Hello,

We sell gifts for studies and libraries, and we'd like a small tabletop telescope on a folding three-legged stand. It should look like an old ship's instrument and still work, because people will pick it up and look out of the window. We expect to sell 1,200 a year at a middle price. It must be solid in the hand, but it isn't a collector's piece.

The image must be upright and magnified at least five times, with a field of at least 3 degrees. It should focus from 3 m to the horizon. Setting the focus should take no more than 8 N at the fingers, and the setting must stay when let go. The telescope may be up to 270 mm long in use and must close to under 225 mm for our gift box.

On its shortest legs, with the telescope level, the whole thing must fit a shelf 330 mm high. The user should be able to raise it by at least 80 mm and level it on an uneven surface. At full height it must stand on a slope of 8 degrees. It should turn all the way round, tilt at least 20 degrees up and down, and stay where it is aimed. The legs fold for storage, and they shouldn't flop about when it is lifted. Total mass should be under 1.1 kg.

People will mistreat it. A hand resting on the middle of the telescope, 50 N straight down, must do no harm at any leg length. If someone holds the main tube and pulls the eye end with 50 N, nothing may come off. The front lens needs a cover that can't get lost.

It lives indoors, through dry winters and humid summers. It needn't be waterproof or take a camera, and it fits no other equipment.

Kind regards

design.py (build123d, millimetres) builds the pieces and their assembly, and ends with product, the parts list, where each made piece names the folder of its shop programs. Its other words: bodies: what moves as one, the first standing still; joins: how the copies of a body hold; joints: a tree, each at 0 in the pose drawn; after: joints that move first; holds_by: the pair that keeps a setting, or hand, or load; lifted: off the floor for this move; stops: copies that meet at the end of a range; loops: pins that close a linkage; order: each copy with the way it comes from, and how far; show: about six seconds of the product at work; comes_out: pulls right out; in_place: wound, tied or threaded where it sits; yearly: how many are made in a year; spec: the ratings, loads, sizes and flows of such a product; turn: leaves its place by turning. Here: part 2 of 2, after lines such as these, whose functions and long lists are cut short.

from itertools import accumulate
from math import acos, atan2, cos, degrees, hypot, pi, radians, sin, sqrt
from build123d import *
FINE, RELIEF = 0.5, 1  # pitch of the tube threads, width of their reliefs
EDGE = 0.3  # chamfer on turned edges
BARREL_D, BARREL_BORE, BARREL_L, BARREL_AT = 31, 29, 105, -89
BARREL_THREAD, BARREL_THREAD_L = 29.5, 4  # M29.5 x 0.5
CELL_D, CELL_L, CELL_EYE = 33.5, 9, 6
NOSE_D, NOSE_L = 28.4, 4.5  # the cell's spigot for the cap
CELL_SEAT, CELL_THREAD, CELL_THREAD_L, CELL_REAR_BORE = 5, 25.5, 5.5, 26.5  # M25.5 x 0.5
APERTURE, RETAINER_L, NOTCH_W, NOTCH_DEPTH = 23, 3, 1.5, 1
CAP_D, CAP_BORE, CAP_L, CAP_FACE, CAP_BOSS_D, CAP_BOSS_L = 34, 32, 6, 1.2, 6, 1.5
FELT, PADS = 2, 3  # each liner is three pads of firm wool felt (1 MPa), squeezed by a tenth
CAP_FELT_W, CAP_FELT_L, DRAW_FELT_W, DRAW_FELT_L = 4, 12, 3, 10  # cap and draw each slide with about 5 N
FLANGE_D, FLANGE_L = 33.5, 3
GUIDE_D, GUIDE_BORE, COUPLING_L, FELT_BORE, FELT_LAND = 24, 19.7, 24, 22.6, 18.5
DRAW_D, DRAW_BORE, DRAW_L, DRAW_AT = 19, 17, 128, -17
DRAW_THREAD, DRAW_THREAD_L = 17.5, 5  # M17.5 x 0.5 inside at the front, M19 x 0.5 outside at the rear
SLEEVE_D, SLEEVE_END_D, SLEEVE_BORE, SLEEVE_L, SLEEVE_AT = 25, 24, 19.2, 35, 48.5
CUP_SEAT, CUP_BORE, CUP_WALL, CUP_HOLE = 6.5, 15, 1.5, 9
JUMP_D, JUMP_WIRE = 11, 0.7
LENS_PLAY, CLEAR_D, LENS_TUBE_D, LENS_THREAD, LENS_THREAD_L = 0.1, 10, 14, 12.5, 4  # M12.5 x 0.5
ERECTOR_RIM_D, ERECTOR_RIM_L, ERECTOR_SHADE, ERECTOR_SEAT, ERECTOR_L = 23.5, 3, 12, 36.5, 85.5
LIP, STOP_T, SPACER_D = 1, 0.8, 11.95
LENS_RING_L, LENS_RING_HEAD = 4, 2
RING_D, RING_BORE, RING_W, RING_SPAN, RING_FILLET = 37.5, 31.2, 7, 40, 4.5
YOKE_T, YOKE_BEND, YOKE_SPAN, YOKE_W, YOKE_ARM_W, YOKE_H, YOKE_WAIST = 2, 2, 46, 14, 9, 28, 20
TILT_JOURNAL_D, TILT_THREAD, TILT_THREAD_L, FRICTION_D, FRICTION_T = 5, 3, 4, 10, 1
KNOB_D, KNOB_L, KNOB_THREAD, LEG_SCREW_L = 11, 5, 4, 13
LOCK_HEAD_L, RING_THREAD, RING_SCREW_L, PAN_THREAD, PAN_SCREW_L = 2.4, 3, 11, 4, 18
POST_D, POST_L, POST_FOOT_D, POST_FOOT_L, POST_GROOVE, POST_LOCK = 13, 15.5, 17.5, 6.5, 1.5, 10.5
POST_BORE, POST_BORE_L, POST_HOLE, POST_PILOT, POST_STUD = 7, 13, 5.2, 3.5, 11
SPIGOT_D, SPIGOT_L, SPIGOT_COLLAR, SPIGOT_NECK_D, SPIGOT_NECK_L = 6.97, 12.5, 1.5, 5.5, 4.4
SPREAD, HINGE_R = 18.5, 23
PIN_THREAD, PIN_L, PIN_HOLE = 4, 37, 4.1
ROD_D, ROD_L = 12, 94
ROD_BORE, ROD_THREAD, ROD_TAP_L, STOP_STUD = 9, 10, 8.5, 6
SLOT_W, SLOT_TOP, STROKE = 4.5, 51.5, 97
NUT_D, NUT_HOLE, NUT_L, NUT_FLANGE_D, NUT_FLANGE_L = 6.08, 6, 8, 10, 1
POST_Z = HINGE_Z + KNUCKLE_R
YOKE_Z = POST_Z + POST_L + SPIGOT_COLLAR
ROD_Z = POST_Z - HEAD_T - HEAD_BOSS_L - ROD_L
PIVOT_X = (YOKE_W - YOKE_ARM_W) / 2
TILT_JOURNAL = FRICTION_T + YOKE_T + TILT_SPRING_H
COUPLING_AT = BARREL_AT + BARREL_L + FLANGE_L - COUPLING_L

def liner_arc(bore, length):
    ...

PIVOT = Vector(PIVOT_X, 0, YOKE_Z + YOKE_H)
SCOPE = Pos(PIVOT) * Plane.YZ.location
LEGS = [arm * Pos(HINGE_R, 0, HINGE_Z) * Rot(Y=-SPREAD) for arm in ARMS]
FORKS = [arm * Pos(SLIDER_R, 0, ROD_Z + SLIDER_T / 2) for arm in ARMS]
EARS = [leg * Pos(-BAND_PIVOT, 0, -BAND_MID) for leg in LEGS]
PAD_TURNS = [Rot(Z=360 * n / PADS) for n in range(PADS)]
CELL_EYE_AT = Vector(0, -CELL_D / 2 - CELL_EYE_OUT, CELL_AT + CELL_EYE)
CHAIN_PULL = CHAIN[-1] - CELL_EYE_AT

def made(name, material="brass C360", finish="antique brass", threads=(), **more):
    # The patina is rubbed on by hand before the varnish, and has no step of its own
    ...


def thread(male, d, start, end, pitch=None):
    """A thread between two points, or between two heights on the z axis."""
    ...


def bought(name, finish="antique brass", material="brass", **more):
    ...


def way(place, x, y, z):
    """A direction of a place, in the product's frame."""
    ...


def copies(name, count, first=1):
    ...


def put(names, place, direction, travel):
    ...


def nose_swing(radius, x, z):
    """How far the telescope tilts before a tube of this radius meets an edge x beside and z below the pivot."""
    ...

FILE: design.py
def leg_steps(n, leg):
    """Builds one leg and hinges it to the head."""
    screws = copies("Leg wood screw", 8, 8 * n - 7)
    foot = [{"put": [f"Foot plate-{n}"]}, put(f"Foot peg-{n}", leg, DOWN, 10)]
    steps = [{"put": [f"Lower leg-{n}"]}, put(f"Leg nut-{n}", leg, IN, 12), put(f"Upper leg-{n}", leg, OUT, 20),
             put(f"Leg washer-{n}", leg, OUT, 10), put(f"Leg screw-{n}", leg, OUT, 20),
             put(f"Band-{n}", leg, DOWN, 60), put(screws[4:], leg, IN, 20),
             put(f"Leg cap-{n}", leg, OUT, 20), put(screws[:2], leg, LEFT, 15), put(screws[2:4], leg, RIGHT, 15),
             put(f"@foot {n}", leg, OUT, 15), put(copies("Foot wood screw", 2, 2 * n - 1), leg, OUT, 10)]
    return [{"group": f"foot {n}", "steps": foot}, {"group": f"leg {n}", "steps": steps}, put(f"@leg {n}", leg, OUT, 30),
            put(f"Hinge pin-{n}", leg, RIGHT, 40),
            *[put(f"{name}-{k}", leg, side, 6) for k, side in ((2 * n - 1, LEFT), (2 * n, RIGHT)) for name in ("Hinge spring", "Dome nut")]]


def pad_steps(name, bore, length):
    """Each pad goes in along the axis, then outward onto its seat."""
    middle = Rot(Z=liner_arc(bore, length) / 2)
    return [{"put": [f"{name}-{n}"], "path": [way(SCOPE * turn * middle, -2 * FELT, 0, 0), way(SCOPE, 0, 0, 10)]} for n, turn in enumerate(PAD_TURNS, 1)]


FLOOR = Location()
UP, DOWN, OUT, IN, RIGHT, LEFT = (0, 0, 1), (0, 0, -1), (1, 0, 0), (-1, 0, 0), (0, 1, 0), (0, -1, 0)
REAR, FRONT = UP, DOWN
TILT_DOWN = -nose_swing(BARREL_D / 2, YOKE_W / 2 + PIVOT_X, YOKE_H - YOKE_T)
TILT_UP = nose_swing(DRAW_D / 2, SPIGOT_NECK_D / 2 + PAN_SCREW_L + LOCK_HEAD_L - EDGE - PIVOT_X, PIVOT.Z - POST_Z - POST_LOCK - KNOB_D / 2)
DRAW_IN, DRAW_OUT = COUPLING_AT + COUPLING_L - SLEEVE_AT, COUPLING_AT - DRAW_AT
FOLD = SPREAD - 1.5  # until the lower legs meet the slider
CAP_PULL, CAP_SWING = 6, 162  # off its spigot, then down until it hangs by the chain
CAP_HUNG_AT = (SCOPE * Pos(CELL_EYE_AT + CHAIN_PULL.normalized() * (JUMP_D - JUMP_WIRE))).position
NUMBERED = list(enumerate(LEGS, 1))
CAP_CHAIN = "brass cable chain, 0.6 mm wire, 30 mm long, with an 11 mm jump ring at each end"
BLACK, DRAWN = "black brass", "brass C260"

product = {
    "name": "Tabletop brass telescope on a wooden tripod",
    "yearly": 1200,
    "pieces": {
        **made("Barrel", DRAWN, inside=BLACK, threads=[thread(False, BARREL_THREAD, 0, BARREL_THREAD_L + 1),
                                                       thread(False, BARREL_THREAD, BARREL_L, BARREL_L - BARREL_THREAD_L - 1)]),
        **made("Objective cell", threads=[thread(True, BARREL_THREAD, CELL_L + BARREL_THREAD_L, CELL_L + RELIEF),
                                          thread(False, CELL_THREAD, -NOSE_L, CELL_THREAD_L - NOSE_L)]),
        **made("Retaining ring", finish=BLACK, threads=[thread(True, CELL_THREAD, 0, RETAINER_L)]),
        **made("Lens cap"),
        **made("Chain eye"),
        **made("Cap liner", "felt", "black felt"),
        **made("Draw liner", "felt", "black felt"),
        **made("Coupling", threads=[thread(True, BARREL_THREAD, COUPLING_L - FLANGE_L - BARREL_THREAD_L, COUPLING_L - FLANGE_L - RELIEF)]),
        **made("Drawtube", DRAWN, inside=BLACK, threads=[thread(False, DRAW_THREAD, 0, DRAW_THREAD_L + 1), thread(True, DRAW_D, DRAW_L, DRAW_L - CUP_SEAT + LIP)]),
        **made("Focus sleeve"),
        **made("Erector bush", finish=BLACK, threads=[thread(True, DRAW_THREAD, DRAW_THREAD_L, RELIEF)]),
        **made("Erector tube", DRAWN, BLACK, threads=[thread(False, LENS_THREAD, ERECTOR_L, ERECTOR_L - LENS_THREAD_L)]),
        **made("Eyepiece tube", finish=BLACK, threads=[thread(False, LENS_THREAD, 0, LENS_THREAD_L)]),
        **made("Glare stop", finish=BLACK),
        **made("Field stop", finish=BLACK),
        **made("Lens ring", finish=BLACK, threads=[thread(True, LENS_THREAD, 0, LENS_RING_L - RELIEF)]),
        **made("Eyecup", threads=[thread(False, DRAW_D, RELIEF, CUP_SEAT - RELIEF)]),
        **made("Barrel ring", threads=[thread(False, RING_THREAD, (0, RING_D / 2, 0), (0, RING_BORE / 2, 0)),
                                       *[thread(False, TILT_THREAD, (s * RING_SPAN / 2, 0, 0), (s * RING_BORE / 2, 0, 0)) for s in (-1, 1)]]),
        **made("Ring screw", threads=[thread(True, RING_THREAD, -RING_SCREW_L, -RELIEF)]),
        **made("Pan screw", threads=[thread(True, PAN_THREAD, -PAN_SCREW_L, -RELIEF)]),
        **made("Tilt screw", threads=[thread(True, TILT_THREAD, -TILT_JOURNAL - TILT_THREAD_L, -TILT_JOURNAL - RELIEF)]),
        **made("Leg screw", threads=[thread(True, KNOB_THREAD, -LEG_SCREW_L, -RELIEF)]),
        **made("Yoke", "brass C260"),
        **made("Pan spigot"),
        **made("Post", threads=[thread(True, ROD_THREAD, -POST_STUD, -POST_PILOT - RELIEF),
                                thread(False, PAN_THREAD, (POST_D / 2, 0, POST_LOCK), (POST_BORE / 2, 0, POST_LOCK))]),
        **made("Head", "brass CC754S"),
        **made("Centre rod", DRAWN, threads=[thread(False, ROD_THREAD, ROD_L, ROD_L - ROD_TAP_L), thread(False, ROD_THREAD, 0, ROD_TAP_L)]),
        **made("Rod stop", threads=[thread(True, ROD_THREAD, STOP_STUD, RELIEF)]),
        **made("Slider"),
        **made("Slider tube", DRAWN),
        **made("Brace", "brass C260"),
        **made("Upper leg", "rosewood", "rosewood"),
        **made("Lower leg", "rosewood", "rosewood"),
        **made("Leg nut", finish="brass", threads=[thread(False, KNOB_THREAD, 0, NUT_L)]),
        **made("Leg cap", "brass C260"),
        **made("Band", "brass C260"),
        **made("Foot plate", "brass C260"),
        **made("Foot peg"),
        "Objective": bought("cemented telescope objective, 25 mm, f 100 mm", "clear glass", "glass", grams=7.4),
        "Lens f20": bought("singlet lens 12 mm, plano-convex, f 20 mm, glass", "clear glass", "glass", grams=0.7),
        "Lens f30": bought("singlet lens 12 mm, plano-convex, f 30 mm, glass", "clear glass", "glass", grams=0.6),
        "Chain": bought(CAP_CHAIN, grams=0.3),
        "Jump ring": bought(CAP_CHAIN, grams=0.1),
        "Sleeve screw": bought("ISO10642 M2x4"),

        "Yoke screw": bought("ISO10642 M2.5x8"),
        "Friction washer": {"bought": "NYLON M5", "finish": "black plastic"},
        "Guide lining": bought("plain acetal bush 19.3 x 21.2 x 17.5, turned to order", "black plastic", "acetal", grams=1.5),
        "Tilt spring": bought("wave spring washer 5.2 x 11 x 0.15, for 5 mm shaft, 1.0 free, 40 N", "blackened steel", "spring steel", grams=0.09, flexible=True),
        "Hinge spring": bought("wave spring washer 4.2 x 9 x 0.2, for 4 mm shaft, 0.72 free, 60 N", "blackened steel", "spring steel", grams=0.08, flexible=True),
        "Pan clip": {"bought": "DIN6799 3.2"},
        "Hinge pin": bought(f"ROD M{PIN_THREAD}x{PIN_L}", "brass"),
        "Dome nut": bought("DIN1587 M4"),
        "Leg washer": bought("large washer ISO7093 M4, 12 x 1, brass", grams=0.8),
        "Leg wood screw": bought("WOOD 1.6x10"),
        "Foot wood screw": bought("WOOD 1.6x6"),
        "Rivet": bought("semi-tubular rivet 2 x 5, oval head, brass, grips 3.8", grams=0.14, set=True),
    },

    "bodies": {
        "head": ["Head-1"],
        "slider": ["Slider-1", "Slider tube-1", *copies("Rivet", 3)],
        **{f"leg {n}": [f"Upper leg-{n}", f"Leg cap-{n}", f"Band-{n}", f"Rivet-{n + 3}", *copies("Leg wood screw", 8, 8 * n - 7),
                        f"Hinge pin-{n}", *copies("Hinge spring", 2, 2 * n - 1), *copies("Dome nut", 2, 2 * n - 1)] for n, _ in NUMBERED},
        **{f"lower leg {n}": [f"{name}-{n}" for name in ("Lower leg", "Leg nut", "Leg washer", "Leg screw", "Foot plate", "Foot peg")]
           + copies("Foot wood screw", 2, 2 * n - 1) for n, _ in NUMBERED},
        **{f"brace {n}": [f"Brace-{n}"] for n, _ in NUMBERED},
        "yoke": ["Yoke-1", "Pan spigot-1", "Yoke screw-1", "Pan clip-1"],
        "barrel": ["Barrel ring-1", *copies("Tilt screw", 2), *copies("Tilt spring", 2), *copies("Friction washer", 2), "Ring screw-1", "Barrel-1",
                   "Objective cell-1", "Objective-1", "Retaining ring-1", "Chain eye-2", "Jump ring-2", "Coupling-1", "Guide lining-1", *copies("Draw liner", PADS)],
        "cap": ["Lens cap-1", *copies("Cap liner", PADS), "Chain eye-1", "Jump ring-1", "Chain-1"],
        "draw": ["Drawtube-1", "Focus sleeve-1", "Sleeve screw-1", "Erector bush-1", "Erector tube-1", "Glare stop-1", "Eyepiece tube-1", "Field stop-1",
                 *copies("Lens f20", 2), *copies("Lens f30", 2), *copies("Lens ring", 2), "Eyecup-1"],
    },
    "joins": [
        ["Chain eye-1", "Lens cap-1", "solder"], ["Chain eye-2", "Objective cell-1", "solder"],  # soft solder
        *[[f"Foot peg-{n}", f"Foot plate-{n}", "solder"] for n, _ in NUMBERED],  # soft solder
        ["Pan spigot-1", "Yoke-1", "solder"], ["Post-1", "Head-1", "solder"],  # soft solder against turning; a thread draws each pair together
        ["Slider tube-1", "Slider-1", "solder"], ["Erector tube-1", "Erector bush-1", "solder"],  # soft solder
        *[[f"Leg nut-{n}", f"Lower leg-{n}", "press"] for n, _ in NUMBERED],
        ["Guide lining-1", "Coupling-1", "press"],
        *[[pad, seat, "glue"] for name, seat in (("Cap liner", "Lens cap-1"), ("Draw liner", "Coupling-1")) for pad in copies(name, PADS)],
        ["Jump ring-1", "Chain eye-1", "linked"], ["Jump ring-2", "Chain eye-2", "linked"],
    ],
    "joints": [
        {"name": "pan", "type": "hinge", "on": "head", "moves": "yoke", "at": (0, 0, YOKE_Z), "axis": UP, "holds_by": ["Pan screw-1", "Pan spigot-1"]},
        {"name": "tilt", "type": "hinge", "on": "yoke", "moves": "barrel", "at": PIVOT, "axis": RIGHT, "range": [TILT_DOWN, TILT_UP],
         "holds_by": ["Friction washer-1", "Yoke-1"]},
        {"name": "focus", "type": "turn-slide", "on": "barrel", "moves": "draw", "at": PIVOT, "axis": way(SCOPE, *REAR),
         "range": {"slide": [DRAW_IN, DRAW_OUT]}, "holds_by": ["Draw liner-1", "Drawtube-1"]},
        {"name": "cap", "type": "turn-slide", "on": "barrel", "moves": "cap", "at": CAP_HUNG_AT, "axis": IN, "about": LEFT,
         "range": {"slide": [0, CAP_PULL], "turn": [0, CAP_SWING]}, "after": {"cap.slide": CAP_PULL}, "comes_out": True,
         "holds_by": ["Cap liner-1", "Objective cell-1"]},
        # Any leg leads the other two; the wave washers press each cap's ears on its knuckle, and the legs stay where they are put
        *[{"name": f"fold {n}", "type": "hinge", "on": "head", "moves": f"leg {n}", "at": leg.position, "axis": way(leg, *RIGHT),
           "holds_by": [f"Leg cap-{n}", "Head-1"], **({"range": [0, FOLD], "lifted": True} if n == 1 else {})} for n, leg in NUMBERED],
        {"name": "spreader", "type": "slide", "on": "head", "moves": "slider", "at": (0, 0, ROD_Z), "axis": UP},
        *[{"name": f"brace {n}", "type": "hinge", "on": "slider", "moves": f"brace {n}", "at": fork.position, "axis": way(fork, *RIGHT)}
          for n, fork in enumerate(FORKS, 1)],
        *[{"name": f"extend {n}", "type": "slide", "on": f"leg {n}", "moves": f"lower leg {n}", "at": leg.position, "axis": way(leg, *DOWN),
           "range": [0, STROKE], "lifted": True, "holds_by": [f"Leg washer-{n}", f"Upper leg-{n}"]} for n, leg in NUMBERED],
    ],
    "loops": [{"between": [f"brace {n}", f"leg {n}"], "at": ear.position, "axis": way(ear, *RIGHT)} for n, ear in enumerate(EARS, 1)],
    "stops": [
        {"joint": "tilt", "at": TILT_DOWN, "between": ["Barrel-1", "Yoke-1"]},
        {"joint": "tilt", "at": TILT_UP, "between": ["Drawtube-1", "Pan screw-1"]},
        {"joint": "focus.slide", "at": DRAW_IN, "between": ["Focus sleeve-1", "Coupling-1"]},
        {"joint": "focus.slide", "at": DRAW_OUT, "between": ["Erector bush-1", "Coupling-1"]},
        {"joint": "cap.slide", "at": 0, "between": ["Lens cap-1", "Objective cell-1"]},
        {"joint": "fold 1", "at": 0, "between": ["Slider-1", "Rod stop-1"]},
        {"joint": "fold 1", "at": FOLD, "between": ["Lower leg-1", "Slider-1"]},
        *[{"joint": f"extend {n}", "at": at, "between": [f"Leg screw-{n}", f"Upper leg-{n}"]} for n, _ in NUMBERED for at in (0, STROKE)],
    ],
    "spec": {"loads": [{"joint": "focus", "newtons": 50}, {"on": "Pan screw-1", "newtons": 30, "way": DOWN},
                       {"on": "Ring screw-1", "newtons": 30, "way": RIGHT}]},
    "order": [
        {"put": ["Head-1"]}, put("Post-1", FLOOR, UP, 15),
        {"group": "yoke", "steps": [{"put": ["Pan spigot-1"]}, put("Yoke-1", FLOOR, UP, 5), put("Yoke screw-1", FLOOR, UP, 10)]},
        put("@yoke", FLOOR, UP, 32), put("Pan clip-1", FLOOR, IN, 8), put("Pan screw-1", FLOOR, OUT, 8), put("Centre rod-1", FLOOR, DOWN, 15),
        {"group": "slider", "steps": [{"put": ["Slider-1"]}, put("Slider tube-1", FLOOR, UP, 10)]},
        put("@slider", FLOOR, DOWN, 90), put("Rod stop-1", FLOOR, DOWN, 10),
        *[step for n, leg in NUMBERED for step in leg_steps(n, leg)],
        *[step for n, leg in NUMBERED for step in (put(f"Brace-{n}", FLOOR, DOWN, 20), put([f"Rivet-{n}", f"Rivet-{n + 3}"], leg, RIGHT, 8))],
        put("Barrel ring-1", FLOOR, UP, 30), put(copies("Friction washer", 2), FLOOR, UP, 12),
        *[put(f"{name}-{n}", SCOPE, side, 10) for n, side in ((1, IN), (2, OUT)) for name in ("Tilt spring", "Tilt screw")],
        put("Barrel-1", SCOPE, FRONT, 25), put("Ring screw-1", SCOPE, RIGHT, 6),  # the barrel can be shifted later for balance
        {"group": "objective", "steps": [{"put": ["Objective cell-1"]}, put("Chain eye-2", SCOPE, LEFT, 6),
                                         put("Objective-1", SCOPE, FRONT, 15), put("Retaining ring-1", SCOPE, FRONT, 8)]},
        put("@objective", SCOPE, FRONT, 10),
        {"group": "erector", "steps": [{"put": ["Erector tube-1"]}, put("Erector bush-1", SCOPE, FRONT, 8),
                                       *[put(name, SCOPE, REAR, 45) for name in ("Lens f20-1", "Glare stop-1", "Lens f30-1", "Lens ring-1")]]},
        {"group": "eyepiece", "steps": [{"put": ["Eyepiece tube-1"]},
                                        *[put(name, SCOPE, FRONT, 40) for name in ("Lens f20-2", "Field stop-1", "Lens f30-2", "Lens ring-2")]]},
        {"group": "draw", "steps": [{"put": ["Coupling-1"]}, put("Guide lining-1", SCOPE, FRONT, 25),
                                    *pad_steps("Draw liner", FELT_BORE, DRAW_FELT_L), put("Drawtube-1", SCOPE, REAR, 45),
                                    put("@erector", SCOPE, FRONT, 90), put("Focus sleeve-1", SCOPE, REAR, 60), put("Sleeve screw-1", SCOPE, IN, 6),
                                    put("@eyepiece", SCOPE, REAR, 35), put("Eyecup-1", SCOPE, REAR, 15)]},
        put("@draw", SCOPE, REAR, 45),
        {"group": "cap", "steps": [{"put": ["Lens cap-1"]}, put("Chain eye-1", SCOPE, FRONT, 6), *pad_steps("Cap liner", CAP_BORE, CAP_FELT_L)]},
        put("@cap", SCOPE, FRONT, 8),
        *[{"put": [name], "in_place": "opened"} for name in ("Jump ring-1", "Jump ring-2", "Chain-1")],
    ],
    "show": [
        {"move": {"cap.slide": CAP_PULL}, "seconds": 0.3},
        {"move": {"cap.turn": CAP_SWING}, "seconds": 0.5},
        {"move": {"pan": -50, "tilt": 20}, "seconds": 1},
        {"move": {"focus.slide": DRAW_OUT}, "seconds": 0.5},
        {"move": {"focus.slide": -10}, "seconds": 0.6},
        {"move": {f"extend {n}": STROKE for n, _ in NUMBERED}, "seconds": 0.9},
        {"move": {"pan": 0, "tilt": 0, "focus.slide": 0, **{f"extend {n}": 0 for n, _ in NUMBERED}}, "seconds": 0.9},
        {"move": {"cap.turn": 0}, "seconds": 0.4},
        {"move": {"cap.slide": 0}, "seconds": 0.2},
        {"move": {"fold 1": FOLD}, "seconds": 0.6},
        {"move": {"fold 1": 0}, "seconds": 0.6},
    ],
}
